**Tracked carrier robot: product brief**

**Who and why**
- Farm and landscape contractors move material where wheeled vehicles bog down.
- They want a driverless, battery-electric carrier on two rubber tracks, worked by radio.
- They run and repair their own fleet, so downtime costs them more than a somewhat higher price. This is a mid-priced product.

**Load and work**
- Payload 500 kg, with its centre up to 300 mm above the load fixings, at accelerations up to 0.3 g.
- Existing load frames bolt on with four M12 on 450 x 600 mm. Fixing plane at most 670 mm above ground.
- 30 km/h; 15 kW of traction power in all; 103 V nominal.
- Start, stop and park fully loaded on a 15° slope.
- The hitch must bear a straight pull of 5,700 N.
- Four hours of loaded hauling at 5 km/h on firm ground; recharge within 12 hours.
- At least 800 W for an implement, at battery voltage.

**Size and mass**
- At most 1,350 mm wide and 1,500 mm long, hitch included.
- At most 370 kg unladen, for the contractor's trailer.
- At least 120 mm of ground clearance between the tracks.

**Surroundings and safety**
- Mud, stones, rain and hose washing; -10 to 35 °C.
- Emergency stop to ISO 13850, within reach when a load covers the top.
- Loss of power must stop and hold the machine. A dead machine must be towable without dismantling.

**Repairs**
- One person changes a track belt or a running wheel in the field with hand tools.

**Making**
- 100 a year, by a sheet-metal, welding and machining shop.
- A dedicated mould is acceptable only for parts needed by the hundred or more.
- The shop's edge-finishing tumbler takes small parts only.

## Design

**What a tall load does to a short machine**

I budget 300 kg for the robot, but adding up the parts gives about 334 kg, so I size everything for 834 kg, or 8,180 N. The load's centre can be 901 mm above ground. With the robot's own mass at about 300 mm, the common centre lies near 660 mm. At 0.3 g the ground reaction moves 0.3 x 660 = 198 mm. The load's centre stands 270 mm behind the front axle and 338 mm ahead of the last road axle, so on level ground it stays inside both.

A 15° slope pulls with 8,180 x sin 15° = 2,120 N. Rolling resistance, taken as 10%, adds about 790 N.

**A triangle lifts the drive out of the mud**

A low oval track would put the sprocket near the ground. With my 171 mm sprocket radius and 25 mm of belt and tread, its axis would be 196 mm up, and a 206 mm drive would hang to 93 mm. That breaks the 120 mm limit. I raise the sprocket to 310 mm instead, which leaves 207 mm under the motor housing. The belt wraps it by about 80°, nearly four of its 17 teeth.

Five pairs of road wheels carry each side, about 410 N a wheel. Sprung bogies would ride better, but they add pivots that the contractor must grease and replace. I bolt the track frames on rigidly and accept a harsh ride at speed.

The battery lies between the tracks: two modules side by side, 348 mm over both, in a box 382 mm wide inside. The electronics sit on a deck above them. Behind the battery, that 664 mm deck would make the box alone over 1,430 mm long, with no room left for the hitch.

**Torque, and holding it without power**

A direct-drive motor would have to give the whole sprocket torque. I use a bought frameless motor of 24 N·m rated and 72 N·m peak, with one planetary stage: 1 + 114/18 = 7.33. At 97% efficiency that gives about 170 and 510 N·m a side; I rate the peak at 500. On the slope each side needs 2,910 N x 0.176 m / 2 = 256 N·m. That is within the peak but over the rating, so long climbs are limited by heat.

Both drives at peak pull 2 x 500 / 0.176 = 5,680 N. At 450 rpm the belt runs 29.9 km/h.

The spring-applied brake sits on the rotor shaft, where 36 N·m becomes 264 at the sprocket. Parking at 15° needs 186. A 24 V inlet at the tail lifts both brakes for towing.

Two taper roller bearings straddle the belt's middle plane, so belt pull hardly tilts the output shaft. A 34 mm hexagon drives the sprocket hub, and one M16 bolt on the axis holds it. At 200 drives a year I turn the aluminium housings from billet; casting tools wouldn't pay. Planet gears and rotor shaft are case-hardened.

**Tension, stones and belt changes**

Driving forward at peak, the tight belt carries 500 / 0.176 = 2,840 N and pushes the idler in with 2,840 x (cos 7° + cos 49°), about 4,670 N. A rigid tensioner would hold this, but a stone caught in the belt would overload it. Two nested springs, held at 4,750 N by their own rod, stand firm under drive and give 15 mm to a stone. The margin is only 80 N, less than such springs' usual tolerance, so a tight belt at full torque may move them; they must be held harder.

Backing off an M12 nut lets the idler in by 35 mm, which frees about 56 mm of belt. Lifting the 27 mm guide horns off the sprocket takes about 27 x (sin 31° + sin 49°) = 34 mm. The belt then comes off sideways, once the outer wheels are off at one M10 screw each.

With 2,000 road wheels and 400 idlers a year, moulds pay here. Glass-filled nylon is moulded round an aluminium hub, with ribs 36 mm deep against the side push of a turn. A 6205 bearing behind a circlip can be replaced alone. Sprocket rings are routed from polyethylene plate, and steel sleeves take their screws' clamping.

**From the load to the ground**

Four risers lift the load to 601 mm, 16 mm over the radio housing and 95 mm over the tracks. They screw into steel blocks on the box walls. Straight on their pads, the blocks would put the risers 448 mm apart, so a 1 mm shim behind each brings them to 450. Stringers behind those walls lead the blocks' moment into the box ends. Whether risers, blocks and welded walls bear the load at 0.3 g isn't shown; that has to be calculated before release.

The box is welded 4 mm aluminium. Its U-shaped shell weighs about 8 kg before cut-outs, against 24 in steel. The cradle round it takes stones, towing and track loads, so that is S355.

An 80 x 60 x 4 mm arm carries each track frame. Half the weight, 4,090 N, acts 225 mm out: 920 N·m over about 19,000 mm³ is 48 MPa. A threefold bump gives 145 MPa, against a yield of 355. Fatigue at the arm's welds is still to be worked out.

In towing, the nose plate is the critical piece, as the leads pass through a notch in it. Each rib brings 2,850 N, 95 mm from the cradle side. That makes 270 N·m over about 2,200 mm³ at the notch, or 123 MPa if the plate bends straight forward. The notch leaves it lopsided, so the peak can be much higher. I must calculate that section before release, and weld a stiffener along the notch if it nears the yield; a pull test must then settle it.

Plates are laser-cut and bent, tubes and bars sawn. Small plates that hands meet are tumbled. Long ones get a 0.3 mm chamfer, as the tumbler can't take them.

**Power, heat and stopping**

The pack holds 103.6 V x 94 Ah = 9.7 kWh. Full power on a low pack draws 197 A, behind a 250 A fuse, and empties it in half an hour. The inverters lose 450 W inside a sealed box. I pass this through the deck to a bought cold plate and a cooler on the tail wall, about 30 K over the air.

Motor, brake and encoder leads go from each drive's end cover straight into the box, inside a foam gasket. None crosses a moving joint. Charge and implement leads leave through glands at the nose.

One stop button is on the lid, and a second on the box's back stays free under a load. Both, with the radio stop, act through a two-channel safety relay on contactors, inverters and brakes. The drives' 5,680 N could start or stop 834 kg at about 0.7 g, so the controller must cap the motors' starts and stops at 0.3 g; its software isn't in the model yet.

**Building and repairing**

Cradle, box and track frames are welded and coated first. The box is equipped on the bench, lowered in, shimmed and bolted. Frames follow, on dowels and six M12 each, then the spring packs, which must be drawn down before the sprocket can pass. Drives, sprockets, wheels and belts come next, then hitch and cooler. The lid, with its stop button and radio receiver, closes the box, and every stop is tested.

**Check against the brief**

- Payload and tipping: met on the level at 0.3 g by the sum above, 198 of 270 mm, missed on 15°; the load path's strength is open. Braking downhill at 0.3 g would move the reaction 382 mm, of 270 available, so it must stay near 0.1 g there, and uphill starts near 0.2 g. A full brake stop there gives 3,000 N and 251 mm. Rolling resistance of 790 N makes that 317, so an emergency stop can tip the tallest load, even on the level. Before release, the outer road axles must therefore stand more than 382 mm ahead of and behind the common centre, over 764 mm apart instead of 608; the controller's cap of 0.3 g then keeps the motors' starts and stops within them. The longer rows make turning harder, which must be worked out. Their beams need thicker walls: at the limit a front axle bears 4,090 N, 301 mm ahead of its frame leg, and 1,230 N·m over about 10,000 mm³ is 123 MPa, or 369 in a threefold bump, over the yield of 355. With the idler 44 mm further aft, the belt pushes it in with 2,840 x (cos 7° + cos 43°), about 4,900 N, so the springs must be held above that. The sprocket's wrap falls to about 70°; whether the lugs hold there at peak torque is to be tested. None of these changes to the tracks is in the model yet: it still has the axles 608 mm apart, the thinner beams, the shorter belts and the springs held at 4,750 N.
- Load fixings: met, 601 mm above ground, of 670 allowed, and 450 x 600 mm, with a 1 mm shim behind each block, as at the cradle.
- Size: met. 1,200 mm wide, of 1,350; 1,345 mm long, of 1,500, with the shackle forward and the idler fully out. The longer wheel rows add at least 382 - 338 = 44 mm at the tail, which makes about 1,390. The drives put the common centre somewhat behind the load's, so the tail needs more than that; 110 mm remain.
- Mass: 334 kg by tally, within 370; to be weighed. Each belt grows by about 2 x 156 mm on 2,340, which adds 4 kg to the pair's 31; even beams of twice their present 8 kg would keep the total near 346.
- Clearance: met, 134 mm under the cradle sides, against 120.
- Power and voltage: met, 2 x 7.5 kW at 103 V nominal.
- Speed: 29.9 km/h by gearing; to be tested under load.
- Slope: parking met, 264 against 186 N·m. Climbing has the torque; its duration is to be tested. With the tallest load, tipping limits starts and stops as above.
- Hitch pull: to be tested; the notched nose plate is the weak spot. A sideways snatch isn't covered.
- Endurance: 818 N of rolling resistance x 1.39 m/s is 1.1 kW, or about 1.6 with losses and controls. Four hours take 6.4 of 9.7 kWh; to be tested. Charging at 10 A takes 9.4 hours plus the taper; to be tested.
- Implement: met while the pack is above 80 V; 10 A at 90 V is 900 W, against 800.
- Washing, mud and temperature: gaskets, glands and cooling are provided; to be tested. Below 0 °C the lithium-ion cells mustn't be charged, by plug or by braking, and the box has no heater: it needs one.
- Stops: the second button stays within reach under a load. Conformity and stopping distance are to be tested.
- Power loss and towing: to be tested. The brakes close without current, and the inlet releases them. The brake is a 32 N·m size with stronger springs, which its supplier must confirm.
- Field repairs: hand tools suffice on paper; to be timed with one person.
- Price: not costed; parts and shop hours have to be priced.

design.py (build123d, millimetres) builds the pieces and their assembly, and ends with product, the parts list, where each made piece names the folder of its shop programs. Its other words: bodies: what moves as one, the first standing still; joins: how the copies of a body hold; joints: a tree, each at 0 in the pose drawn; stops: copies that meet at the end of a range; couples: gears, screws, belts and cables; followers: pushed along until they touch; springs: their two ends; order: each copy with the way it comes from, and how far; show: about six seconds of the product at work; carries: the load of its use; yearly: how many are made in a year; spec: the ratings, loads, sizes and flows of such a product; drives: what moves each axis; tools: tool points with their payload; harnesses: wires and cables with their ends, holds and runs, cut to length. Part 1 of 5:

FILE: design.py
"""Tracked carrier robot: two triangular rubber tracks, each with a geared 7.5 kW drive, either side of a 100 V battery box.

The towing nose points to -y, so the left track is at +x. Sizes named U_ are distances from the middle plane.
A turned section is a list of (radius, height) or (radius, height, chamfer); a plate's outline is a list of (x, y) or (x, y, corner radius).
"""
import math

from build123d import *


UP = (Align.CENTER, Align.CENTER, Align.MIN)
DOWN = (Align.CENTER, Align.CENTER, Align.MAX)
SIDES = {"left": 1, "right": -1}


def polar(radius, angle, centre=(0, 0)):
    return centre[0] + radius * math.cos(math.radians(angle)), centre[1] + radius * math.sin(math.radians(angle))


def ring_of(radius, count, start=0):
    return [polar(radius, start + 360 * k / count) for k in range(count)]


def corners(wide, high, centre=(0, 0)):
    return [(centre[0] + i * wide / 2, centre[1] + j * high / 2) for i in (-1, 1) for j in (-1, 1)]


# ---- Threads: ISO 261 coarse pitches, ISO 273 clearance holes
PITCH = {3: 0.5, 4: 0.7, 5: 0.8, 6: 1, 8: 1.25, 10: 1.5, 12: 1.75, 16: 2}
CLEAR = {3: 3.4, 4: 4.5, 5: 5.5, 6: 6.6, 8: 9, 10: 11, 12: 13.5, 16: 17.5}
WELD_GAP, DOWEL_PLAY, DOWEL_GRIP = 0.2, 0.03, 0.025
SEAL_WASHER_T, LOCK_WASHER_T = 1, 0.8
EDGE_BREAK = 0.3  # on the cut edges that a hand meets

# ---- Track
U_TRACK = 450
BELT_W, BELT_T, TREAD_H, BELT_PITCHES = 300, 10, 15, 36
TREAD_FOOT, TREAD_TOP, RIB_H = 46, 28, 6
TREAD_GAP, TREAD_MIDDLE = 60, 220  # between a row's two edge bars; length of the next row's middle bar
FIRST_BAR = 43  # behind the front axle
LUG_W, LUG_H, LUG_FOOT, LUG_TOP = 74, 16, 26, 14  # drive lugs
HORN_W, HORN_H, HORN_TOP = 20, 27, 8  # guide horns
WHEEL_R, WHEEL_W, WHEEL_PITCH, TYRE_T = 68, 40, 152, 8
WHEEL_Z = WHEEL_R + BELT_T + TREAD_H
WHEEL_YS = [-410 + k * WHEEL_PITCH for k in range(5)]
WHEEL_OFFSET = 60  # each wheel of a pair, from the belt's middle
WHEEL_HUB_R, WHEEL_HUB_H, WHEEL_WALL, WHEEL_DRAFT = 34, 12, 3.6, 0.4
SPOKE_H, SPOKE_PITCH = WHEEL_W / 2 - 2, 60  # each side of the web, and along the rim; spokes and collar bear the lugs' side push in a turn
WEB_FILLET, SPOKE_FILLET = WHEEL_WALL / 2, WHEEL_WALL / 4  # inside corners of the moulding
IDLER_R, IDLER_Y, IDLER_Z = 94, 391, 142
SPROCKET_R, SPROCKET_Y, SPROCKET_Z, SPROCKET_TEETH = 171, 145, 310, 17
DRIVE_AXIS = (SPROCKET_Y, SPROCKET_Z)
WHEEL_BEARING = (25, 52, 15, 33.6)  # 6205: bore, outside, width, inner ring
WHEEL_SEAT_R, WHEEL_LIP_R, WHEEL_BACK = WHEEL_BEARING[1] / 2 - 0.02, 22.5, -WHEEL_BEARING[2] / 2 - 3
INSERT_R, INSERT_RIB_R, INSERT_RIB_W = 30, 31, 6  # the aluminium hub that is moulded into each wheel
CLIP_GROOVE_D, CLIP_GROOVE_W = 55, 2.15  # DIN 472, 52 x 2
BOSS_D, BOSS_BORE = 32, 25
BOSS_L = 2 * WHEEL_OFFSET - WHEEL_BEARING[2]
AXLE_D, AXLE_THREAD_L = 24.95, 22
AXLE_L = 2 * WHEEL_OFFSET + WHEEL_BEARING[2] - 1  # short, so that the end screws clamp the inner rings
AXLE_WASHER_BORE, AXLE_WASHER_D, AXLE_WASHER_T = 10.5, 30, 8  # it bridges the bearing's bore under the tight screw

# ---- Track frame, in (y, z)
BEAM, BEAM_WALL, BEAM_Y0, BEAM_Y1, BEAM_MITRE = 50, 4, WHEEL_YS[0] - 26, 310, 45  # the mitre clears the belt's horns
ARM_W, ARM_H, ARM_WALL, ARM_Y, ARM_Z = 80, 60, 4, WHEEL_YS[2], 208
LEG_T, MOUNT_T, CARRIER_T = 6, 8, 10
U_SIDE, SIDE_T = 211, 6
U_MOUNT = U_SIDE + SIDE_T
U_ARM = U_MOUNT + MOUNT_T
ARM_L = U_TRACK + BEAM / 2 + LEG_T + 7 - U_ARM
LEG = [(-115, 78, 4), (-42, 78, 4), (-26, 150, 16), (26, 150, 16), (42, 78, 4), (115, 78, 4), (115, 120, 20), (54, 250, 12), (-54, 250, 12), (-115, 120, 20)]
GUSSET = [(0, 10), (10, 0), (135, 0), (135, 8), (8, 76), (0, 76)]
MOUNT = [(-205, 156, 12), (292, 156, 12), (292, 340, 30), (250, 432, 30), (50, 432, 30), (0, 320, 20), (-175, 320, 20), (-205, 250, 20)]
MOUNT_BOLTS = [(-182, 225), (-30, 180), (-150, 296), (-62, 296), (262, 200), (262, 366)]
MOUNT_DOWELS, FRAME_DOWEL = [(-182, 180), (215, 180)], 10
CARRIER_R, PILOT_PLAY, TAIL_PLAY = 132, 0.3, 1.5  # the drive hangs on its flange, and its tail passes clear through the mount plate
STRUT_D, STRUT_WALL, STRUTS = 20, 2.5, [polar(119, angle, DRIVE_AXIS) for angle in (0, 135, 270)]  # they space and brace the drive carrier
MOUNT_VENTS = [*STRUTS, (ARM_Y, ARM_Z)]  # under each tube's end, for its weld; the cradle side shuts them
CARRIER_TAIL = [(-160, 167, 10), (60, 167, 40), (SPROCKET_Y, SPROCKET_Z - CARRIER_R + 2), (70, 410), (-50, 252, 30), (-160, 252, 10)]
TENSION_IN, TENSION_OUT = 35, 22  # 56 of slack to change the belt, and take-up for 1.6% of stretch
FORK = [(228, 78, 4), (318, 78, 10), (356, 110, 20), (440, 110, 26), (440, 174, 26), (308, 174, 10),
        (298, 118, 6), (270, 118, 3), (270, 158, 3), (240, 158, 4), (228, 142, 6)]  # the notch lets a spanner onto the tension nuts
NUT_BLOCK_Y, GUIDE_BLOCK_Y, NUT_BLOCK_L, NUT_BLOCK_H = -197, 256, 16, 40  # each block's rear face
ROD_L, SPRING_ROD_L, ROD_HOLE, ROD_GRIP = 130, 340, 12.5, 18  # M12, whose spanner clears the beam
SLIDER_W, SLIDER_H, SLIDER_FRONT, SLIDER_BACK = BEAM - 0.8, 44, 44, 22
SPRING_D, SPRING_WIRE, SPRING_L, SPRING_FREE, SPRING_COILS, RECOIL = 45, 9, 230, 275, 18, 15
SEAT_FLOOR, SEAT_L, SEAT_PIN_R = 6, 13, SPRING_D / 2 - SPRING_WIRE - 0.5
INNER_D, INNER_WIRE, INNER_L, INNER_FREE, INNER_COILS = 25, 5, SPRING_L - 2 * (SEAT_L - SEAT_FLOOR), 263, 32
SPRING_SEAT = [(ROD_HOLE / 2, 0), (SPRING_D / 2, 0), (SPRING_D / 2, SEAT_FLOOR), (SEAT_PIN_R, SEAT_FLOOR), (SEAT_PIN_R, SEAT_L, 0.5), (ROD_HOLE / 2, SEAT_L)]
PUSH_D, PUSH_HOLE, PUSH_HEAD_D, PUSH_HEAD_L, PUSH_BORE_L = 18, 18.5, 28, 5, 80
REAR_SEAT_Y, THIN_NUT_H = NUT_BLOCK_Y + 2 * SEAT_FLOOR + SPRING_L, 6  # an ISO 4035 nut heads the spring rod
PUSH_Y = REAR_SEAT_Y + THIN_NUT_H
PUSH_L = GUIDE_BLOCK_Y + RECOIL + PUSH_HEAD_L - PUSH_Y
PUSH_BAR = [(0, 0), (PUSH_D / 2, 0, 0.5), (PUSH_D / 2, PUSH_L - PUSH_HEAD_L), (PUSH_HEAD_D / 2, PUSH_L - PUSH_HEAD_L), (PUSH_HEAD_D / 2, PUSH_L), (0, PUSH_L)]

# ---- Drive: stations along its axis
U_COVER, U_HOUSING, U_BRAKE, U_WALL, U_STACK = 199, 206, 288, 305, 318
U_CENTRE, U_RING, U_PLANET, U_CARRIER, U_OUTPUT = 381, 393, 399, 422, 427
U_SHAFT, U_REAR_BEARING, U_ROTOR_HUB, U_BOSS, U_FRONT_BEARING, U_MOTOR_SEAL = 243, 291, 320, 352.5, 359, 375
U_CONE, U_HUB, U_HUB_SEAL = 436, 477, 481
STRUT_L = U_CENTRE - CARRIER_T - U_ARM
DRIVE_R, SPIGOT_R, SPIGOT_BORE_R, SPIGOT_L, TIE_R = 103, 89, 85, 5, 95.5
O_RING_BORE, O_RING_CORD, O_GROOVE_W, O_GROOVE_R = 175, 2, 2.6, 87.4
TIE_SCREWS = ring_of(TIE_R, 8, 22.5)
RING_DOWELS, RING_DOWEL = ring_of(TIE_R, 2), 6
FLANGE_R, FLANGE_SCREWS = 125, ring_of(114, 8, 22.5)
STATOR_D, STATOR_BORE, STACK_L, WINDING_L, STATOR_STOP_R = 175, 125, 50, 11, 85
ROTOR_D, ROTOR_BORE, ROTOR_HUB_L, ROTOR_SEAT = 123.6, 105, 30, 40
MOTOR_BEARING = (35, 62, 14, 43.7, 1.5)  # 6007: bore, outside, width, inner ring, depth of its raceway
JOURNAL_R, HUB_SEAT_R, BRAKE_SEAT_R, NECK_R = 17.505, ROTOR_SEAT / 2 + 0.04, 12.49, 11  # k5, v6 and g6 seats; the neck lets the hob run out
SHAFT_GROOVE_R, SHAFT_GROOVE_W, BEARING_BOSS_R = 11.95, 1.3, 37  # DIN 471, 25 x 1.2
MOTOR_GROOVE_D = 65  # DIN 472, 62 x 2: it holds the front bearing, which locates the rotor
OUTPUT_BEARING = (40, 68, 19, 14.5)  # 32008: bore, outside, width, cup
CONE_SEAT_R, CUP_SEAT_R, MOTOR_SEAT_R = 20.01, 33.96, 30.985  # m6 on the shaft; T7 and N7 in the aluminium housings
FLOATING_SEAT_R, WAVE_SPRING_H = 31.01, 1.2  # H7: the rear motor bearing slides under its wave spring
BRAKE_D, BRAKE_L, BRAKE_FLANGE, BRAKE_DISC, BRAKE_BORE, BRAKE_HUB_D, BRAKE_HUB_L = 148, 64, 9, 10, 25, 42, 25
BRAKE_SCREWS = ring_of(66, 3, 30)
BRIDGE_T, ENCODER_D, ENCODER_H, ENCODER_SCREWS = 4, 36, 11, ring_of(23, 2)
MAGNET_D, MAGNET_H, MAGNET_SINK, MAGNET_SEAT_R = 10, 4, 2, 5.05
HOLDER_R, HOLDER_L, HOLDER_STEM = 7, 20, 7  # brass, which keeps the brake coil's field in the shaft away from the encoder
MAGNET_HOLDER = [(0, -HOLDER_STEM), (MAGNET_SEAT_R - 0.02, -HOLDER_STEM, 0.5), (MAGNET_SEAT_R - 0.02, 0), (HOLDER_R, 0), (HOLDER_R, HOLDER_L),
                 (MAGNET_SEAT_R, HOLDER_L), (MAGNET_SEAT_R, HOLDER_L - MAGNET_SINK), (0, HOLDER_L - MAGNET_SINK)]
PHASE_ANGLES, SENSOR_ANGLE, LEAD_R, GLAND_R = (70, 90, 110), 50, 79, 76
PHASE_HOLES = [polar(LEAD_R, a) for a in PHASE_ANGLES]
SENSOR_HOLE = polar(LEAD_R, SENSOR_ANGLE)
PHASE_GLANDS = [polar(GLAND_R, a) for a in PHASE_ANGLES]
SIGNAL_GLANDS = {"thermistor": polar(GLAND_R, SENSOR_ANGLE), "brake": (13, 50), "encoder": (-13, 50)}
MODULE, SUN_TEETH, PLANET_TEETH, BACKLASH = 1.5, 18, 48, 0.12
RING_TEETH = SUN_TEETH + 2 * PLANET_TEETH
RATIO = 1 + RING_TEETH / SUN_TEETH
PLANET_AXES = ring_of(MODULE * (SUN_TEETH + PLANET_TEETH) / 2, 3)
PLANET_W, PIN_D, NEEDLE_D, NEEDLE_L, THRUST_T, PIN_HOLE = 21.8, 20, 26, 20, 1, 19.96
PLANET_BORE = NEEDLE_D - 0.03  # P6: the drawn cup takes its size from the bore
RING_L, RING_RECESS = U_OUTPUT - U_RING, 5.5
CARRIER_DISC, HEX_AF, HEX_PLAY = 12, 34, 0.12  # across the flats, so that every hub slides home against its bearing
OIL_PLUGS = ring_of(78, 2, 90)
CAP_BOLT = 16  # on the axis, where the hexagon's play can't bend it
ROTOR_KEY, BRAKE_KEY = (12, 8, 28, 5), (8, 7, 20, 4)  # DIN 6885 A: width, height, length, depth in the shaft
U_ROTOR_KEY, U_BRAKE_KEY = U_ROTOR_HUB + ROTOR_HUB_L / 2 - 1, U_BRAKE - BRAKE_FLANGE - BRAKE_HUB_L / 2
HUB_KEYWAY = 3.3
ROTOR_HUB_HOLES, ROTOR_HUB_HOLE_D = ring_of(35, 6, 30), 14
TIE_THREAD_L, COVER_THREAD_L, CAP_THREAD_L, LEAD_HOLE_D, COVER_SINK_D = 15, 11, 26, 10, 9
DRIVE_GASKET_T, DRIVE_GASKET_EDGE = 6, 15  # squeezed by a third; its lower edge above the axis
WALL_SCREWS = [(s * x, y) for s in (-1, 1) for x, y in ((68, 44), (40, 25))]  # they draw the box's wall onto stops on the end cover
FIN_GROOVES, FIN_GAP, FIN_DEPTH = [25 + 10 * k for k in range(13)], 5, 7


def spigot(z, way):
    """The pilot that enters the next housing, with its O-ring groove, from its root to its tip."""
    r, land = SPIGOT_R - 0.03, (SPIGOT_L - O_GROOVE_W) / 2
    return [(r, z), (r, z + way * land), (O_GROOVE_R, z + way * land), (O_GROOVE_R, z + way * (land + O_GROOVE_W)),
            (r, z + way * (land + O_GROOVE_W)), (r, z + way * SPIGOT_L, 0.4), (SPIGOT_BORE_R, z + way * SPIGOT_L), (SPIGOT_BORE_R, z)]


def from_station(u, points):
    return [(r, z - u, *more) for r, z, *more in points]


U_WAVE_SPRING = U_REAR_BEARING - WAVE_SPRING_H
END_COVER = from_station(U_COVER, [(0, U_COVER), (DRIVE_R, U_COVER, 0.5), (DRIVE_R, U_HOUSING), *spigot(U_HOUSING, 1), (0, U_HOUSING)])
MOTOR_HOUSING = from_station(U_HOUSING, [
    (SPIGOT_R, U_HOUSING, 1), (DRIVE_R, U_HOUSING, 1), (DRIVE_R, U_CENTRE, 0.5), (SPIGOT_R, U_CENTRE, 1), (SPIGOT_R, U_CENTRE - 8),
    (STATOR_D / 2 + 0.03, U_CENTRE - 11), (STATOR_D / 2 + 0.03, U_STACK), (STATOR_STOP_R, U_STACK), (STATOR_STOP_R, U_WALL),
    (FLOATING_SEAT_R, U_WALL, 0.5), (FLOATING_SEAT_R, U_WAVE_SPRING), (27, U_WAVE_SPRING), (27, U_BRAKE), (SPIGOT_R, U_BRAKE)])
CENTRE_PLATE = from_station(U_CENTRE, [
    (MOTOR_SEAT_R, U_FRONT_BEARING), (MOTOR_GROOVE_D / 2, U_FRONT_BEARING), (MOTOR_GROOVE_D / 2, U_FRONT_BEARING - CLIP_GROOVE_W), (MOTOR_SEAT_R, U_FRONT_BEARING - CLIP_GROOVE_W),
    (MOTOR_SEAT_R, U_BOSS, 0.5), (BEARING_BOSS_R, U_BOSS, 0.5), (BEARING_BOSS_R, U_CENTRE), *spigot(U_CENTRE, -1)[::-1],
    (FLANGE_R, U_CENTRE, 1), (FLANGE_R, U_RING, 1), *spigot(U_RING, 1), (26, U_RING, 1), (26, U_MOTOR_SEAL), (23, U_MOTOR_SEAL), (23, U_MOTOR_SEAL - 1.5), (27, U_MOTOR_SEAL - 1.5),
    (27, U_FRONT_BEARING + 14), (MOTOR_SEAT_R, U_FRONT_BEARING + 14)])
U_OUTPUT_FACE, U_CUP = U_OUTPUT + 12, U_CONE + OUTPUT_BEARING[2]
U_OUTER_CUP = U_HUB - OUTPUT_BEARING[2]
SPACER_BORE, SPACER_D, SPACER_L = 40.2, 46, U_OUTER_CUP - U_CUP  # ground at assembly for 0 to 0.05 of end play with the hub's bolt tight
OUTPUT_HOUSING = from_station(U_OUTPUT, [
    (65, U_OUTPUT), *spigot(U_OUTPUT, -1)[::-1], (DRIVE_R, U_OUTPUT), (DRIVE_R, U_OUTPUT_FACE, 1), (70, U_OUTPUT_FACE), (44, U_OUTPUT_FACE + 21),
    (44, U_HUB_SEAL + 8, 1), (36, U_HUB_SEAL + 8, 0.8), (36, U_HUB_SEAL), (CUP_SEAT_R, U_HUB_SEAL, 0.5), (CUP_SEAT_R, U_OUTER_CUP), (30.5, U_OUTER_CUP),
    (30.5, U_CUP), (CUP_SEAT_R, U_CUP), (CUP_SEAT_R, U_CONE, 0.5), (65, U_CONE)])
U_NECK, U_SUN, U_SHAFT_END, U_SHAFT_CLIP = U_MOTOR_SEAL + 10, U_PLANET, U_CARRIER - 1, U_BRAKE - BRAKE_FLANGE - BRAKE_HUB_L
SUN_TIP_R = MODULE * (SUN_TEETH + 2) / 2
ROTOR_SHAFT = from_station(U_SHAFT, [
    (0, U_SHAFT + HOLDER_STEM + 1), (MAGNET_SEAT_R, U_SHAFT + HOLDER_STEM + 1), (MAGNET_SEAT_R, U_SHAFT), (BRAKE_SEAT_R, U_SHAFT, 1), (BRAKE_SEAT_R, U_SHAFT_CLIP - SHAFT_GROOVE_W),
    (SHAFT_GROOVE_R, U_SHAFT_CLIP - SHAFT_GROOVE_W), (SHAFT_GROOVE_R, U_SHAFT_CLIP), (BRAKE_SEAT_R, U_SHAFT_CLIP), (BRAKE_SEAT_R, U_BRAKE - BRAKE_FLANGE), (15, U_BRAKE - BRAKE_FLANGE),
    (15, U_REAR_BEARING - 1), (JOURNAL_R, U_REAR_BEARING - 1, 1), (JOURNAL_R, U_REAR_BEARING + 14), (HUB_SEAT_R, U_REAR_BEARING + 14, 0.5),
    (HUB_SEAT_R, U_ROTOR_HUB + ROTOR_HUB_L), (23, U_ROTOR_HUB + ROTOR_HUB_L), (23, U_FRONT_BEARING - 2), (20.5, U_FRONT_BEARING - 2),
    (20.5, U_FRONT_BEARING), (JOURNAL_R, U_FRONT_BEARING), (JOURNAL_R, U_NECK, 2), (NECK_R, U_NECK), (NECK_R, U_SUN),
    (SUN_TIP_R, U_SUN), (SUN_TIP_R, U_SHAFT_END, 0.5), (0, U_SHAFT_END)])
ROTOR_HUB = from_station(U_ROTOR_HUB, [
    (ROTOR_SEAT / 2, U_ROTOR_HUB, 0.5), (46, U_ROTOR_HUB), (46, U_STACK), (ROTOR_BORE / 2 - 0.02, U_STACK, 1), (ROTOR_BORE / 2 - 0.02, U_STACK + STACK_L),
    (56, U_STACK + STACK_L), (56, U_STACK + STACK_L + 4, 0.5), (46, U_STACK + STACK_L + 4), (46, U_ROTOR_HUB + ROTOR_HUB_L),
    (ROTOR_SEAT / 2, U_ROTOR_HUB + ROTOR_HUB_L, 1)])
RING_TIP_R = MODULE * (RING_TEETH / 2 - 0.9)
RING_BLANK = [(SPIGOT_R, 0, 1), (DRIVE_R, 0, 0.5), (DRIVE_R, RING_L, 0.5), (SPIGOT_R, RING_L, 1), (SPIGOT_R, RING_L - RING_RECESS),
              (RING_TIP_R - 0.15, RING_L - RING_RECESS), (RING_TIP_R - 0.15, RING_RECESS), (SPIGOT_R, RING_RECESS)]
PIN_L = PLANET_W + 2 * THRUST_T + 0.3 + CARRIER_DISC
PLANET_PIN = [(0, -3), (14, -3, 0.5), (14, 0), (PIN_D / 2, 0), (PIN_D / 2, PIN_L, 1), (0, PIN_L)]
HUB_R, HUB_L, HUB_FLANGE, HUB_PILOT_R, CAP_R, CAP_T, CAP_SINK = 70, 29, 12, 46, 29, 12, 4
SEAL_TRACK_R, SEAL_LEAD_R, SEAL_LEAD_L = 27.5, 25.6, 4.1  # DIN 3760: hardened and plunge-ground, with a lead-in of 25 degrees
HUB_O_RING, HUB_GLAND_R, HUB_GLAND_H = (42, 1.5), 22.6, 1.2  # keeps the oil out of the hexagon
U_HEX, U_HEX_END = U_HUB - 0.5, U_HUB + HUB_L - CAP_SINK - 0.5
PLANET_CARRIER = from_station(U_CARRIER, [(0, U_CARRIER), (63.5, U_CARRIER, 0.5), (63.5, U_CARRIER + CARRIER_DISC, 0.5), (24, U_CARRIER + CARRIER_DISC),
                                          (24, U_CONE), (CONE_SEAT_R, U_CONE), (CONE_SEAT_R, U_HEX_END, 3.3), (0, U_HEX_END)])
HUB = [(HEX_AF / 2 - 0.25, HUB_GLAND_H), (HUB_GLAND_R, HUB_GLAND_H), (HUB_GLAND_R, 0), (SEAL_LEAD_R, 0), (SEAL_TRACK_R, SEAL_LEAD_L), (SEAL_TRACK_R, HUB_L - HUB_FLANGE - 4),
       (HUB_PILOT_R - 0.15, HUB_L - HUB_FLANGE - 4, 0.5), (HUB_PILOT_R - 0.15, HUB_L - HUB_FLANGE),
       (HUB_R, HUB_L - HUB_FLANGE, 0.5), (HUB_R, HUB_L, 2), (CAP_R + 3, HUB_L, 1), (CAP_R + 3, HUB_L - CAP_SINK), (HEX_AF / 2 - 0.25, HUB_L - CAP_SINK)]
HUB_SCREWS = ring_of(58, 6, 30)

# ---- Sprocket
RING_T, DRUM_T, DRUM_BORE_R, DRUM_R, SPIDER_T = 20, 24, 108, 134, 12
SPROCKET_SCREWS = ring_of(121, 12)
RING_SLEEVE_D, RING_SLEEVE_HOLE = 16, 16.2  # the screws clamp steel sleeves, not the plastic
NOTCH = [(SPROCKET_R + 4, -20), (SPROCKET_R - LUG_H - 2, -9, 6), (SPROCKET_R - LUG_H - 2, 9, 6), (SPROCKET_R + 4, 20)]
TOOTH_HOLES, TOOTH_HOLE_D = ring_of(150, SPROCKET_TEETH, 180 / SPROCKET_TEETH), 16
SPIDER_WINDOW = [(74, -22, 8), (98, -42, 8), (110, 0, 60), (98, 42, 8), (74, 22, 8)]

# ---- Cradle, in (y, z)
BELLY_T, BELLY_Z, BELLY_BEND_R, TAIL_Y = 4, 140, 5, 292
RAMP_Y, RAMP_ANGLE, RAMP_L = -469, 25, 150
RAMP_TOP = polar(RAMP_L, 180 - RAMP_ANGLE, (RAMP_Y, BELLY_Z))
BELLY = [RAMP_TOP, (RAMP_Y, BELLY_Z), (TAIL_Y, BELLY_Z), (TAIL_Y, 320)]
DRAINS, DRAIN_D, TOOLING_HOLES = corners(620, 340, (-70, 0)), 20, corners(620, 280, (-70, 0))  # in the floor
NOSE = [(-596, 205.6), (-630, 285), (-582, 352)]
NOSE_NOTCH_W, NOSE_NOTCH_L = 130, 55  # the two leads rise through it
CRADLE_SIDE = [(RAMP_Y, BELLY_Z - 6, 30), (300, BELLY_Z - 6, 12), (300, 342, 30), (255, 436, 30), (46, 436, 30), (8, 352, 40), (-590, 352, 6), (-639, 286, 10), (-606, 199, 6)]
SIDE_WINDOWS = [[(-222, 340, 5), (-392, 340, 5), (-302, 258, 5)], [(-388, 322, 5), (-330, 258, 5), (-424, 258, 5)]]
CROSS_W, CROSS_H, CROSS_WALL, CROSS_YS = 60, 30, 4, (-430, ARM_Y - 33, ARM_Y + 33, 180)
DOUBLER_T, DOUBLER_BOLTS = 12, MOUNT_BOLTS[:4]  # it leads the track arm's moment into the two middle cross members
DOUBLER = [(-202, 144), (-170, 144), (-170, 174), (-42, 174), (-42, 144), (-10, 144), (-10, 200, 20), (-44, 315, 12), (-166, 315, 12), (-202, 236, 20)]
SKID_T, SKID_FOOT, SKID_WAIST, SKID_TOP = 4, 27, 93, 171  # up the ramp
SKID = [(2 - U_SIDE, SKID_FOOT, 6), (U_SIDE - 2, SKID_FOOT, 6), (U_SIDE - 2, SKID_WAIST, 20), (168, SKID_TOP, 12), (-168, SKID_TOP, 12), (2 - U_SIDE, SKID_WAIST, 20)]
SKID_SCREWS = [(x, 99) for x in (-165, -55, 55, 165)]
HITCH_Y, HITCH_Z, HITCH_W, HITCH_H, HITCH_T, PAD_T = -655, 302, 256, 116, 10, 12
HITCH_BOLTS = corners(196, 78)
RIB_X, RIB_T = 114, 5
NOSE_RIB = [(HITCH_Y + PAD_T, 250), (-615.1, 250), (-630.1, 285), (-583.6, 350), (HITCH_Y + PAD_T, 350)]
SOCKET_TUBE, SOCKET_WALL, SOCKET_L = 60, 6, 55
TOW_LUG_T, TOW_EYE, TOW_HOLE = 20, 76, 17  # the eye's distance from the hitch plate
REST_T, REST_SCREWS, REST_EYES = 5, [(0, -12), (0, -44)], [(-58, -28), (58, -28)]  # lashing eyes, not for lifting
EYE_BLOCK_W, EYE_BLOCK_L, EYE_BLOCK_H = 44, 45, 25  # welded to hitch plate and tube, it takes an eye's pull
EYE_BLOCK_HOLE = (REST_EYES[1][0] - (SOCKET_TUBE + EYE_BLOCK_W) / 2, REST_EYES[1][1] + EYE_BLOCK_L / 2)
PLUG_REST = [(-78, -3, 8), (-78, -48, 12), (-30, -70, 12), (30, -70, 12), (78, -48, 12), (78, -3, 8)]
PLUG_THREAD, PLUG_PITCH, PLUG_D, PLUG_L, PLUG_NOSE = 30, 1.5, 35, 78, 12
CUP_H, CUP_FLOOR, CUP_THREAD_L, CUP_BORE_R = 29, 5, 15, (PLUG_THREAD - PLUG_PITCH) / 2
PLUG_CUP = [(CLEAR[6] / 2, 0), (21, 0, 1), (21, CUP_H, 1), (PLUG_THREAD / 2, CUP_H), (PLUG_THREAD / 2, CUP_H - CUP_THREAD_L),
            (CUP_BORE_R, CUP_H - CUP_THREAD_L), (CUP_BORE_R, CUP_FLOOR), (CLEAR[6] / 2, CUP_FLOOR)]

# ---- Box
U_BOX, BOX_T, BOX_BEND_R, BOX_Y0, BOX_Y1, BOX_Z1 = 195, 4, 5, -530, 250, 472
BOX_Z0 = BELLY_Z + BELLY_T + CROSS_H
BOX_L, BOX_Y = BOX_Y1 - BOX_Y0, (BOX_Y0 + BOX_Y1) / 2
BOX_SHELL = [(-U_BOX, BOX_Z1), (-U_BOX, BOX_Z0), (U_BOX, BOX_Z0), (U_BOX, BOX_Z1)]
RIM_T, RIM_W, GASKET_T, GASKET_SET, LID_T = 8, 20, 3, 2, 4
GASKET_STOP_D = 10  # a ring round each screw sets the foam's squeeze
LID_Z = BOX_Z1 + RIM_T + GASKET_SET
LID_TOP = LID_Z + LID_T
LID_SCREWS = [(x, BOX_Y + 180 * k) for x in (-183, 183) for k in range(-2, 3)] + corners(140, BOX_L - 24, (0, BOX_Y))
LEAD_WINDOW_R, LEAD_WINDOW_W, LEAD_WINDOW_SILL = 88, 118, 35  # about the drive's axis; its glands reach through it
BOX_PAD_L, BOX_PAD_H, BOX_PAD_T, BOX_PAD_HOLES = 70, 30, 15, [(-22, 0), (22, 0)]
U_PAD = U_BOX + BOX_PAD_T
SHIM_T = U_SIDE - U_PAD  # picked from 0.5 to 1.5 to suit the two weldments
CRADLE_PADS = [(y, 335) for y in (-490, -180, -60)]
PAYLOAD_PADS = [(y, 455) for y in (-440, 160)]
SPARE_PAD = (-100, 455)
U_PAYLOAD, BLOCK_TOP, BLOCK_T, BLOCK_GRIP, BLOCK_SINK_D, PAYLOAD_THREAD_L = 225, 36, 30, 12, 15, 24
# Four risers screw into the blocks and carry the load 16 above the radome and 95 above the tracks. Unladen, they are stowed on the tail wall
RISER_AF, RISER_L, RISER_STUD, RISER_RELIEF_R, RISER_RELIEF_W = 30, 110, 22, 4.7, 3
RISER_STOWAGE = corners(370, 80, (0, 230))
PAYLOAD_KG, PAYLOAD_SEAT = 500, (0, BLOCK_TOP, U_PAYLOAD - U_SIDE)  # the rated load; where a riser stands on its block
STRINGER_H, STRINGER_T, STRINGER_L = 35, 15, BOX_L - 2 * BOX_T  # behind the payload pads; it leads their moment into the end walls
STRINGER_RELIEFS, STRINGER_RELIEF_H = [(y - BOX_Y, STRINGER_H / 2, U_BOX - BOX_T + x) for x, y in LID_SCREWS[:5]], 4  # room for the lid screws' tips
VENT_AT, VENT_W, VENT_H, VENT_HOLE, VENT_SCREWS = (-438, 402), 72, 56, 36, corners(56, 40)
CONVERTER_AT, CONVERTER_L, CONVERTER_H, CONVERTER_T = (-66, 397), 120, 82, 46
CONVERTER_SCREWS, CONVERTER_PORT = corners(104, 60), (0, 26)
WINDOW_X, WINDOW_Z, WINDOW_W, WINDOW_H = 86, 422, 112, 70
PANEL_W, PANEL_H, PANEL_T = 346, 92, 5
PANEL_SCREWS = [(x, z) for x in (-164, 0, 164) for z in (-30, 0, 30) if x or z]
PANEL_HOLES = {"main switch": (-60, 0, 32), "key switch": (-116, 0, 22.3), "gauge": (62, 0, 52), "reset button": (118, 17, 22.3), "data socket": (118, -19, 16.2)}
LEAD_GLANDS = {"charge": (-38, 296), "implement": (-2, 296)}
STOP_AT = (145, -200)
TAIL_HOLES = {"stop": (0, 435, 22.3), "release": (90, 435, 16.2), "cooler": (-90, 435, 16.2)}  # seen from astern; no load covers this stop button
AERIAL_AT, AERIAL_H, AERIAL_KNEE, AERIAL_NECK = (162, -378), 170, 22, 12  # it folds aft under a load
RADOME_AT, RADOME_W, RADOME_L, RADOME_LIFT, RADOME_FLOOR, RADOME_WALL = (-108, -72), 150, 190, 30, 6, 2.5
RADOME_CORNER = 0.36  # corner radius as a share of the width
RADOME_GASKET_W, RADOME_BOSS_D, RADOME_STOP_D, PILOT_D, PILOT_L = 6, 14, 8, 3.3, 16
RADOME_ROWS = [(0, 0, 0), (16, 1, 0), (32, 10, 4), (44, 26, 10), (50, 44, 14)]  # height, inset, shift toward the tail
RADOME_NUB_AT, RADOME_NUB_D, RADOME_NUB_TOP = (18, -50), 18, 61
RADOME_SCREWS = [(-38, -68), (38, -68), (54, 30), (6, 76), (-58, -4)]
FOOT_AT, FOOT_D, FOOT_BORE, FOOT_SCREWS = (-36, 42), 52, 16, ring_of(15, 3)
FOOT_O_RING, FOOT_GROOVE, FOOT_GROOVE_H, FOOT_SPIGOT_D = (40, 3), (39, 47), 2.4, 19.5  # the spigot lines the lid's cable hole
RECEIVER_AT, RECEIVER, RECEIVER_SCREWS, RECEIVER_BOSS = (0, -22), (70, 56, 22), [(-42, 0), (42, 0)], 8
SMA_AT, SMA_D, SMA_L = (20, RECEIVER[1] / 2, 11), 6.35, 6  # the receiver's SMA socket
LEAD_D = 12
STOP_TRAVEL, STOP_DEEP, BUTTON_DEEP = 5, 47, 36
SWITCH_LUGS, SWITCH_REACH = (-16, 16), 54
CLIP_BAND, CLIP_FOOT, CLIP_TAB = 2.3, 1.8, 6
HANK_ANGLE = 14  # the coiled charge lead stays clipped across the lid, where the charger is plugged to it
CHARGE_PLUG_AT, PLUG_LIFT, PLUG_CLIP_PITCH = (120, -330), 20, 16  # the plug stands on a block, so that a hand closes round its ring
PLUG_STUD_X = PLUG_D / 2 + CLIP_BAND + CLIP_TAB
PLUG_BLOCK_X, PLUG_BLOCK_W, PLUG_BLOCK_HOLES = (-15, 35), 30, [(PLUG_STUD_X, s * PLUG_CLIP_PITCH / 2) for s in (-1, 1)]
# The lead's clips on the lid: place, and direction of the cable
LID_CLIPS = [*[((-150, -345 + 35 * k), HANK_ANGLE) for k in range(3)], ((70, -175), -50)]
CLIP_STUDS = [polar(LEAD_D / 2 + CLIP_BAND + CLIP_TAB, angle - 90, at) for at, angle in LID_CLIPS]

# ---- Battery and electronics
RAIL_W, RAIL_T, RAIL_L = 30, 15, 360
MODULE_W, MODULE_L, MODULE_H, MODULE_X, MODULE_END, CELLS = 173, 664, 132, 87.5, 17, 14
MODULE_Z = BOX_Z0 + BOX_T + RAIL_T
MODULE_BOLTS = corners(150, MODULE_L - MODULE_END)
MODULE_EYES = [(0, s * (MODULE_L - MODULE_END) / 2) for s in (-1, 1)]  # M8 threads for the hoist's eye bolts
MODULE_FOOT, POLE_X, POLE_Y, POLE_H = 108, 52.5, -305, 6
POLE_Z = MODULE_Z + MODULE_H + POLE_H
DECK_Z, DECK_T, DECK_W, DECK_Y0, DECK_Y1 = 354, 8, 344, -436, 228
LEDGE, LEDGE_H, LEDGE_HOLE, LEDGE_X = 40, 20, 9, 85
LEDGE_REACH = BOX_T + LEDGE / 2 + LEDGE_HOLE  # from the box's end to a ledge's thread
DECK_SCREWS = [(s * LEDGE_X, BOX_Y1 - LEDGE_REACH) for s in (-1, 1)]
# Two straps carry the deck's front, so that it is short enough to go in ahead and slide its coolant tubes back through their glands
STRAP_Y0, STRAP_Y1, STRAP_Z = -508, -416, DECK_Z - 2 * DECK_T
STRAP_BOLT, STRAP_THREADS = (0, BOX_Y0 + LEDGE_REACH), [(x, DECK_Y0 + 9) for x in (-10, 10)]
STRAP_SCREWS = [(ledge + x, y) for ledge, _ in DECK_SCREWS for x, y in STRAP_THREADS]
DECK_HALF = [(60, -424, 6), (60, DECK_Y0, 4), (110, DECK_Y0, 4), (110, -408, 8), (DECK_W / 2, -408, 6), (DECK_W / 2, 58, 6),
             (110, 58, 10), (110, DECK_Y1, 4), (60, DECK_Y1, 4), (60, 200, 8)]
POST_H, POST_THREAD, FOOT_T, FUSE_BLADE = 60, 16, 4, 2  # the posts that the busbars join stand at one height above the deck
POST_Z = DECK_Z + POST_H
INVERTER_X, INVERTER_Y, INVERTER_W, INVERTER_L, INVERTER_BASE, INVERTER_BODY = 87, -40, 150, 180, 10, 150
INVERTER_SCREWS = corners(130, 166)
# The inverters' 450 W go through the deck, with heat paste, into a cold plate, and by its coolant to the cooler on the tail wall: 30 K over the air in all
COLD_W, COLD_T, TUBE_D, TUBE_BORE, TUBE_XS = 2 * INVERTER_X + INVERTER_W, 14, 8, 6, (-45, 45)  # its tube has no joint inside the box
TUBE_Z = DECK_Z - DECK_T - COLD_T / 2
COOLER_Z, COOLER_W, COOLER_H, COOLER_T, COOLER_GAP, COOLER_FOOT_W, COOLER_FOOT_T = 255, 280, 120, 70, 25, 22, 3
COOLER_SCREWS, COOLER_FANS, COOLER_FAN_D = corners(COOLER_W + 24, 90), [(-58, 0), (58, 0)], 108
COOLER_NECK_D, COOLER_NECK_OUT, COOLER_NECK_XS = 24, 78, (-127, 127)
PHASE_POSTS, MINUS_POST, PLUS_POST = [(x, 60) for x in (-45, 0, 45)], (0, -20), (0, -60)
CONTACTOR_POSTS, CONTACTOR_SCREWS = [(0, -16), (0, 16)], [(-22, 28), (22, -28)]
PACK_X, RISER_Y = MODULE_X + POLE_X, -376
MINUS_CONTACTOR, PLUS_CONTACTOR = (PACK_X, RISER_Y + 16), (-40, -182)
FUSE_POSTS, FUSE_SCREWS = [(0, -31), (0, 31)], [(-22, 0), (22, 0)]
FUSE_AT = (-PACK_X, RISER_Y + 31)
BAR_W, BAR_T, BAR_BEND_R = 22, 3, 3
PACK_RISER = [(BOX_Y + POLE_Y - BAR_W / 2, POLE_Z), (-416, POLE_Z), (-416, POST_Z), (RISER_Y + BAR_W / 2, POST_Z)]
RELAY_AT, RELAY, RELAY_SCREWS = (60, -215), (80, 60, 26), [(-48, 0), (48, 0)]
MANAGER_AT, MANAGER, MANAGER_SCREWS = (0, 155), (70, 60, 22), [(-42, 0), (42, 0)]
BOARD_W, BOARD_L, BOARD_T, STANDOFF_H = 96, 140, 1.6, 10
CONTROLLER_AT, FUSE_BOARD_AT = (52, -345), (-56, -330)
BOARD_SCREWS = corners(BOARD_W - 10, BOARD_L - 10)
LUG_T, TAP_LUG_T, TAP_FUSE_D, TAP_FUSE_L, TAP_FUSE_END = 2, 1, 10, 34, 46
TUBE_LUG_T, TUBE_LUG_D, TUBE_LUG_L, TUBE_LUG_END = 3, 13, 24, 38
SENSOR, SENSOR_AT, SENSOR_SCREW, SENSOR_TAB_T = (18, 42, 32), (0, -2, 9), (-14, 0), 3  # the current sensor round the pack link
TIE_MOUNT, TIE_MOUNT_H = 19, 5
# Tie mounts on the deck and under the lid: place, and direction of the bundle
DECK_TIES = {"tail front": (2, -165, 90), "tail middle": (0, -60, 90), "tail rear": (0, 35, 90), "key": (-30, -414, 0),
             "left inverter": (INVERTER_X, -165, 90), "right inverter": (-50, -228, 0), "left thermistor": (64, 108, 60), "right encoder": (-64, 102, 128),
             "converter feed": (-135, -270, 105), "converter in": (-150, -172, 90), "converter out": (-124, -160, 90), "supply": (-50, -249, 0)}
LID_TIES = {"stop": (100, -262, 90), "receiver front": (25, -140, 150), "receiver rear": (-95, -68, 145)}
AERIAL_TIES = {"aerial front": (162, -295, 90), "aerial side": (163, -150, 95), "aerial middle": (75, -50, 160), "aerial rear": (-70, -22, 180)}
MANAGER_TIE = {"tail fork": (*MANAGER_AT, 90)}
BRAKE_PLUG_AT = (85, 188)
# Micro-Fit sockets of the bought units: mouth, way out, pins
AHEAD, ASTERN = (0, -1, 0), (0, 1, 0)
SOCKETS = {
    "Inverter": {"control": ((0, -INVERTER_BODY / 2, 20), AHEAD, 6), "encoder": ((45, INVERTER_BODY / 2, 20), ASTERN, 6),
                 "thermistor": ((-45, INVERTER_BODY / 2, 20), ASTERN, 4)},
    "Safety relay": {"control": ((0, -12, RELAY[2]), (0, 0, 1), 12)},
    "Battery manager": {"control": ((0, -MANAGER[1] / 2, 12), AHEAD, 4), **{side: ((s * 20, MANAGER[1] / 2, 12), ASTERN, 2) for side, s in SIDES.items()}},
    "Battery module": {"monitor": ((0, MODULE_L / 2, 100), ASTERN, 2)},
    "Radio receiver": {"control": ((-22, RECEIVER[1] / 2, 11), ASTERN, 8)},
    "Charge gauge": {"control": ((0, 0, -BUTTON_DEEP), (0, 0, -1), 4)}}
# The boards' sockets: reference, place on the board, and the net of each pin
NODE = ["+24V", "GND", "CAN_H", "CAN_L"]
INVERTER_NETS = ["ARM", "CAN_H", "SAFE_1", "GND", "CAN_L", "SAFE_2"]
BRAKE_NETS = ["BRAKE+", "BRAKE-"]
COIL_LINK = ["COIL_PRECHARGE", "COIL_CHARGE", "KEY", "COIL_IMPLEMENT", "+24V", "PILOT"]  # on Nano-Fit, so that it can't be swapped with an inverter's lead
CONTROLLER_PLUGS = {
    "supply": ("J1", (-39, 28), ["+24V_IN", "GND"]),
    "panel": ("J2", (0, -58), ["KEY", "+24V", "S33", "MIRROR_1", *NODE, *NODE]),
    "safety relay": ("J3", (15, 55), ["SAFE_1", "GND", "S11", "S21", "S33", "+24V_F", "SAFE_2", "GND", "S12", "S22", "S34", "ARM"]),
    "lid": ("J4", (32, 26), [*NODE, "STOP_1", "TAIL_1", "STOP_2", "TAIL_2", "S11", "STOP_1", "S21", "STOP_2"]),
    "left inverter": ("J5", (36, 55), INVERTER_NETS),
    "right inverter": ("J6", (-36, 55), INVERTER_NETS),
    "tail": ("J7", (-13, 55), [*NODE, *BRAKE_NETS, *BRAKE_NETS, "TAIL_1", "S12", "TAIL_2", "S22", "COOLER+", "COOLER-", "RELEASE", "BRAKE-"]),
    "plus coil": ("J8", (-18, 40), ["SAFE_1", "COIL_PLUS", "MIRROR_1", "MIRROR_2"]),
    "minus coil": ("J9", (40, -48), ["SAFE_2", "COIL_MINUS", "MIRROR_2", "S34"]),
    "coil link": ("J11", (-38, 42), COIL_LINK),
    "current sensor": ("J12", (-26, -58), NODE)}
FUSE_BOARD_PLUGS = {
    "plus taps": ("J1", (-16, 56), ["PACK+", "BUS+"]),
    "minus taps": ("J2", (30, 54), ["PACK-", "BUS-"]),
    "converter": ("J3", (-34, -40), ["CONVERTER+", "CONVERTER-"]),
    "charge": ("J4", (-8, -56), ["CHARGE+", "CHARGE-", "CHASSIS", "KEY", "PILOT"]),
    "implement": ("J5", (26, -56), ["IMPLEMENT+", "IMPLEMENT-", "CHASSIS"]),
    "coil link": ("J6", (-10, 10), COIL_LINK)}


# ---------------------------------------------------------------- sketches
def chamfered(points):
    """The corners of a turned section, with its chamfers worked in."""
    out = []
    for before, (r, z, *size), after in zip(points[-1:] + points, points, points[1:] + points[:1]):
        for other in (before, after) if size else ():
            share = size[0] / math.dist((r, z), other[:2])
            out.append((r + (other[0] - r) * share, z + (other[1] - z) * share))
        if not size:
            out.append((r, z))
    return out


def turned(points):
    with BuildSketch(Plane.XZ) as half:
        with BuildLine():
            Polyline(*chamfered(points), close=True)
        make_face()
    return half.sketch


def outline(points):
    with BuildSketch() as shape:
        with BuildLine():
            Polyline(*[p[:2] for p in points], close=True)
        make_face()
        for x, y, *radius in points:
            if radius:
                fillet(shape.vertices().sort_by_distance((x, y, 0))[0], radius[0])
    return shape.sketch


def folded(path, thick, radius):
    """The section of a bent sheet in XZ; the metal lies to the left of the path."""
    ways = [(Vector(b) - Vector(a)).normalized() for a, b in zip(path, path[1:])]
    near, far = [], []
    for point, a, b in zip(path, ways[:1] + ways, ways + ways[-1:]):
        shift = Vector(-a.Y - b.Y, a.X + b.X) * (thick / (1 + a.dot(b)))
        turn = a.cross(b).Z
        radii = [(radius + thick,), (radius,)][::1 if turn > 0 else -1] if abs(turn) > 0.01 else [(), ()]
        near.append((*point, *radii[0]))
        far.append((point[0] + shift.X, point[1] + shift.Y, *radii[1]))
    return Plane.XZ * outline(near + far[::-1])


def hollow_section(wide, high, wall):
    with BuildSketch() as tube:
        RectangleRounded(wide, high, 2 * wall)
        RectangleRounded(wide - 2 * wall, high - 2 * wall, wall, mode=Mode.SUBTRACT)
    return tube.sketch


def annulus(bore, outside):
    with BuildSketch() as ring:
        Circle(outside / 2)
        Circle(bore / 2, mode=Mode.SUBTRACT)
    return ring.sketch


def flank_angle(teeth, radius, thinned):
    """Half the angle that an involute tooth of 20 degrees fills at this radius."""
    pitch_r, pressure = MODULE * teeth / 2, math.radians(20)
    roll = math.acos(min(1, pitch_r * math.cos(pressure) / radius))
    return math.degrees((math.pi * MODULE / 2 - thinned) / (2 * pitch_r) + math.tan(pressure) - pressure - math.tan(roll) + roll)

def gear(teeth):
    root, tip = MODULE * (teeth / 2 - 1.25), MODULE * (teeth / 2 + 1)
    foot = max(root, MODULE * teeth / 2 * math.cos(math.radians(20)))
    edges = []
    for k in range(teeth):
        point = lambda r, side, k=k: polar(r, 360 * k / teeth + side * flank_angle(teeth, r, BACKLASH))
        for side in (-1, 1):
            edges.append(Edge.make_three_point_arc(point(foot, side), point((foot + tip) / 2, side), point(tip, side)))
            if foot > root:
                edges.append(Edge.make_line(point(root, side), point(foot, side)))
        edges += [Edge.make_line(point(tip, -1), point(tip, 1)), Edge.make_line(point(root, 1), point(root, -1, k + 1))]
    return Face(Wire(edges))


def ring_gear_bore():
    """The corners of the broach that cuts the ring's teeth; a tooth stands on +x."""
    radii = (RING_TIP_R, MODULE * RING_TEETH / 2, MODULE * (RING_TEETH / 2 + 1.25))
    return [polar(r, 360 * (k + 0.5) / RING_TEETH + side * flank_angle(RING_TEETH, r, -BACKLASH))
            for k in range(RING_TEETH) for side in (-1, 1) for r in radii[::-side]]


# ---------------------------------------------------------------- the belt's way round the wheels
BELT_WHEELS = [((WHEEL_YS[0], WHEEL_Z), WHEEL_R), ((WHEEL_YS[-1], WHEEL_Z), WHEEL_R), ((IDLER_Y, IDLER_Z), IDLER_R), (DRIVE_AXIS, SPROCKET_R)]


def belt_wraps():
    """Each wheel with the angles at which the belt meets and leaves it."""
    leaves = [math.degrees(math.atan2(b[1] - a[1], b[0] - a[0]) - math.acos((ra - rb) / math.dist(a, b)))
              for (a, ra), (b, rb) in zip(BELT_WHEELS, BELT_WHEELS[1:] + BELT_WHEELS)]
    return [(centre, r, meet, meet + (leave - meet) % 360) for (centre, r), meet, leave in zip(BELT_WHEELS, leaves[-1:] + leaves, leaves)]


def belt_loop(grow):
    wraps = belt_wraps()
    with BuildSketch() as loop:
        with BuildLine():
            for (centre, r, meet, leave), (centre_2, r_2, meet_2, _) in zip(wraps, wraps[1:] + wraps):
                CenterArc(centre, r + grow, meet, leave - meet)
                Line(polar(r + grow, leave, centre), polar(r_2 + grow, meet_2, centre_2))
        make_face()
    return loop.sketch


def belt_rows():
    """Where each row of tread and lugs stands on the cord line, and the angle at which it faces outward."""
    wraps, stretches = belt_wraps(), []
    for (centre, r, _, leave), (centre_2, r_2, meet_2, leave_2) in zip(wraps, wraps[1:] + wraps):
        start, cord = polar(r + BELT_T / 2, leave, centre), r_2 + BELT_T / 2
        stretches.append((math.dist(start, polar(cord, meet_2, centre_2)), start, 0, leave))
        stretches.append((cord * math.radians(leave_2 - meet_2), centre_2, cord, meet_2))
    rows, along, pitch = [], FIRST_BAR, sum(s[0] for s in stretches) / BELT_PITCHES
    for length, point, radius, angle in stretches:
        while along < length:
            facing = angle + (math.degrees(along / radius) if radius else 0)
            rows.append((polar(radius, facing, point) if radius else polar(along, angle + 90, point), facing))
            along += pitch
        along -= length
    return rows


LUG_ANGLE = max(belt_rows(), key=lambda row: row[0][1])[1]  # the topmost lug, which lies in a notch of the sprocket
RING_TURN = max(range(0, 360, 360 // len(SPROCKET_SCREWS)), key=lambda turn: math.cos(math.radians(SPROCKET_TEETH * (turn - LUG_ANGLE))))


# ---------------------------------------------------------------- belt, wheels and sprocket
def belt_bar(foot, top, high, z0, z1):
    """A bar across the belt from z0 to z1; it rises along x from the cord line, inward if high is negative."""
    face = math.copysign(BELT_T / 2, high)
    with BuildPart() as bar:
        with BuildSketch(Plane.XY.offset(z0)):
            add(outline([(0, -foot / 2 - 2), (face + high, -top / 2), (face + high, top / 2), (0, foot / 2 + 2)]))
        extrude(amount=z1 - z0)
    return bar.part


def make_belt():
    edge, rows = BELT_W / 2, []
    for spans in ([(-edge, -TREAD_GAP / 2), (TREAD_GAP / 2, edge)], [(-TREAD_MIDDLE / 2, TREAD_MIDDLE / 2)]):
        with BuildPart() as row:
            add(belt_bar(TREAD_FOOT - 6, TREAD_TOP, RIB_H, 2 - edge, edge - 2))  # over the cross rod
            for span in spans:
                add(belt_bar(TREAD_FOOT, TREAD_TOP, TREAD_H, *span))
            add(belt_bar(LUG_FOOT, LUG_TOP, -LUG_H, -LUG_W / 2, LUG_W / 2))
            add(belt_bar(LUG_FOOT - 10, HORN_TOP, -HORN_H, -HORN_W / 2, HORN_W / 2))
        rows.append(row.part)
    with BuildPart() as belt:
        extrude(belt_loop(BELT_T) - belt_loop(0), amount=edge, both=True)
        for k, row in enumerate(rows):
            with Locations(*[Location(point, facing) for point, facing in belt_rows()[k::2]]):
                add(row)
    return belt.part


def wheel_bore():
    seat, half = WHEEL_SEAT_R, WHEEL_BEARING[2] / 2
    return [(seat, WHEEL_HUB_H, 0.5), (seat, half + CLIP_GROOVE_W), (CLIP_GROOVE_D / 2, half + CLIP_GROOVE_W), (CLIP_GROOVE_D / 2, half),
            (seat, half), (seat, -half), (WHEEL_LIP_R, -half), (WHEEL_LIP_R, WHEEL_BACK)]


INSERT_OUTSIDE = [(INSERT_R, WHEEL_BACK), (INSERT_R, -INSERT_RIB_W / 2), (INSERT_RIB_R, -INSERT_RIB_W / 2),
                  (INSERT_RIB_R, INSERT_RIB_W / 2), (INSERT_R, INSERT_RIB_W / 2), (INSERT_R, WHEEL_HUB_H)]
WHEEL_HUB = wheel_bore() + INSERT_OUTSIDE


def make_wheel_hub():
    with BuildPart() as hub:
        revolve(turned(WHEEL_HUB), Axis.Z)
    return hub.part


def spoked_wheel(tyre_r):
    """A moulded wheel, parted at its middle: collar round the hub, web, crowned rim and drafted ribs, with round corners between them."""
    rim, half, web = tyre_r - TYRE_T, WHEEL_W / 2, WHEEL_WALL / 2
    inside, collar_bore, collar_end = rim - WHEEL_WALL, INSERT_R + WHEEL_DRAFT / 2, WHEEL_HUB_R - WHEEL_DRAFT / 2
    spokes = round(2 * math.pi * inside / SPOKE_PITCH)
    with BuildPart() as rib:
        with BuildSketch(Plane.YZ.offset(WHEEL_HUB_R - 1)):
            Polygon((-1.3, 0), (-0.9, -SPOKE_H), (0.9, -SPOKE_H), (1.3, 0), (0.9, SPOKE_H), (-0.9, SPOKE_H), align=None)
        extrude(amount=inside - WHEEL_HUB_R + 2)
    with BuildPart() as wheel:
        revolve(Plane.XZ * outline([(collar_bore, SPOKE_H), *INSERT_OUTSIDE[::-1], (collar_bore, -SPOKE_H),
                                    (collar_end, -SPOKE_H), (WHEEL_HUB_R, -web, WEB_FILLET), (inside, -web, WEB_FILLET),
                                    (inside + WHEEL_DRAFT, -half), (rim - WHEEL_DRAFT, -half), (rim, 0), (rim - WHEEL_DRAFT, half), (inside + WHEEL_DRAFT, half),
                                    (inside, web, WEB_FILLET), (WHEEL_HUB_R, web, WEB_FILLET), (collar_end, SPOKE_H)]), Axis.Z)
        with PolarLocations(0, spokes):
            add(rib.part)
        roots = wheel.edges().filter_by(GeomType.LINE).filter_by(lambda edge: math.isclose(abs(edge.center().Z), web, abs_tol=0.001))
        fillet(roots, SPOKE_FILLET)  # it runs on from the web up the collar and the rim
        with PolarLocations((inside + WHEEL_HUB_R) / 2, spokes, 180 / spokes):
            Hole(0.3 * (inside - WHEEL_HUB_R))
    return wheel.part


def tyre(tyre_r):
    rim, half = tyre_r - TYRE_T, WHEEL_W / 2
    with BuildPart() as ring:
        revolve(Plane.XZ * outline([(rim, 0), (rim - WHEEL_DRAFT, -half), (tyre_r, -half, 4), (tyre_r, half, 4), (rim - WHEEL_DRAFT, half)]), Axis.Z)
    return ring.part


def make_road_wheel():
    return spoked_wheel(WHEEL_R)


def make_idler_wheel():
    return spoked_wheel(IDLER_R)


def make_road_tyre():
    return tyre(WHEEL_R)


def make_idler_tyre():
    return tyre(IDLER_R)


AXLE_BOSS = [(BOSS_BORE / 2, -BOSS_L / 2, 0.5), (BOSS_D / 2 - 0.02, -BOSS_L / 2, 0.5), (BOSS_D / 2 - 0.02, BOSS_L / 2, 0.5), (BOSS_BORE / 2, BOSS_L / 2, 0.5)]
AXLE = [(0, -AXLE_L / 2), (AXLE_D / 2, -AXLE_L / 2, 1), (AXLE_D / 2, AXLE_L / 2, 1), (0, AXLE_L / 2)]


def make_axle_boss():
    with BuildPart() as boss:
        revolve(turned(AXLE_BOSS), Axis.Z)
    return boss.part


def make_idler_sleeve():
    with BuildPart() as sleeve:
        add(make_axle_boss())
        Cylinder(CLEAR[6] / 2, BOSS_D, rotation=(-90, 0, 0), align=UP, mode=Mode.SUBTRACT)  # the slider's set screw pins it here
    return sleeve.part


def tapped_hole(d, depth):
    """A blind tapped hole that goes down from z = 0, with the drilled room under its thread."""
    core, floor = (d - PITCH[d]) / 2, -depth - 3 * PITCH[d]
    with BuildPart() as hole:
        revolve(turned([(0, 0), (0, floor - 0.36 * core), (core, floor), (core, -depth), (d / 2, -depth), (d / 2, 0)]), Axis.Z)
    return hole.part


def make_axle():
    with BuildPart() as axle:
        revolve(turned(AXLE), Axis.Z)
        with Locations(Pos(0, 0, AXLE_L / 2), Pos(0, 0, -AXLE_L / 2) * Rot(180, 0, 0)):
            add(tapped_hole(10, AXLE_THREAD_L), mode=Mode.SUBTRACT)
    return axle.part


def make_large_washer():
    with BuildPart() as washer:
        extrude(annulus(AXLE_WASHER_BORE, AXLE_WASHER_D), amount=AXLE_WASHER_T)
    return washer.part


def make_sprocket_ring():
    with BuildPart() as ring:
        with BuildSketch():
            add(annulus(2 * DRUM_BORE_R, 2 * SPROCKET_R))
            with PolarLocations(0, SPROCKET_TEETH):
                add(outline(NOTCH), mode=Mode.SUBTRACT)
        extrude(amount=RING_T)
        with Locations(*TOOTH_HOLES):
            Hole(TOOTH_HOLE_D / 2)
        with Locations(*SPROCKET_SCREWS):
            Hole(RING_SLEEVE_HOLE / 2)
    return ring.part


def make_ring_sleeve():
    with BuildPart() as sleeve:
        extrude(annulus(CLEAR[10], RING_SLEEVE_D), amount=RING_T)
    return sleeve.part


SPROCKET_DRUM = [(DRUM_BORE_R, 0, 0.5), (DRUM_R, 0, 0.5), (DRUM_R, DRUM_T, 0.5), (DRUM_BORE_R, DRUM_T, 0.5)]


def make_sprocket_drum():
    with BuildPart() as drum:
        revolve(turned(SPROCKET_DRUM), Axis.Z)
        with Locations(*SPROCKET_SCREWS):
            Hole(10 / 2)
    return drum.part
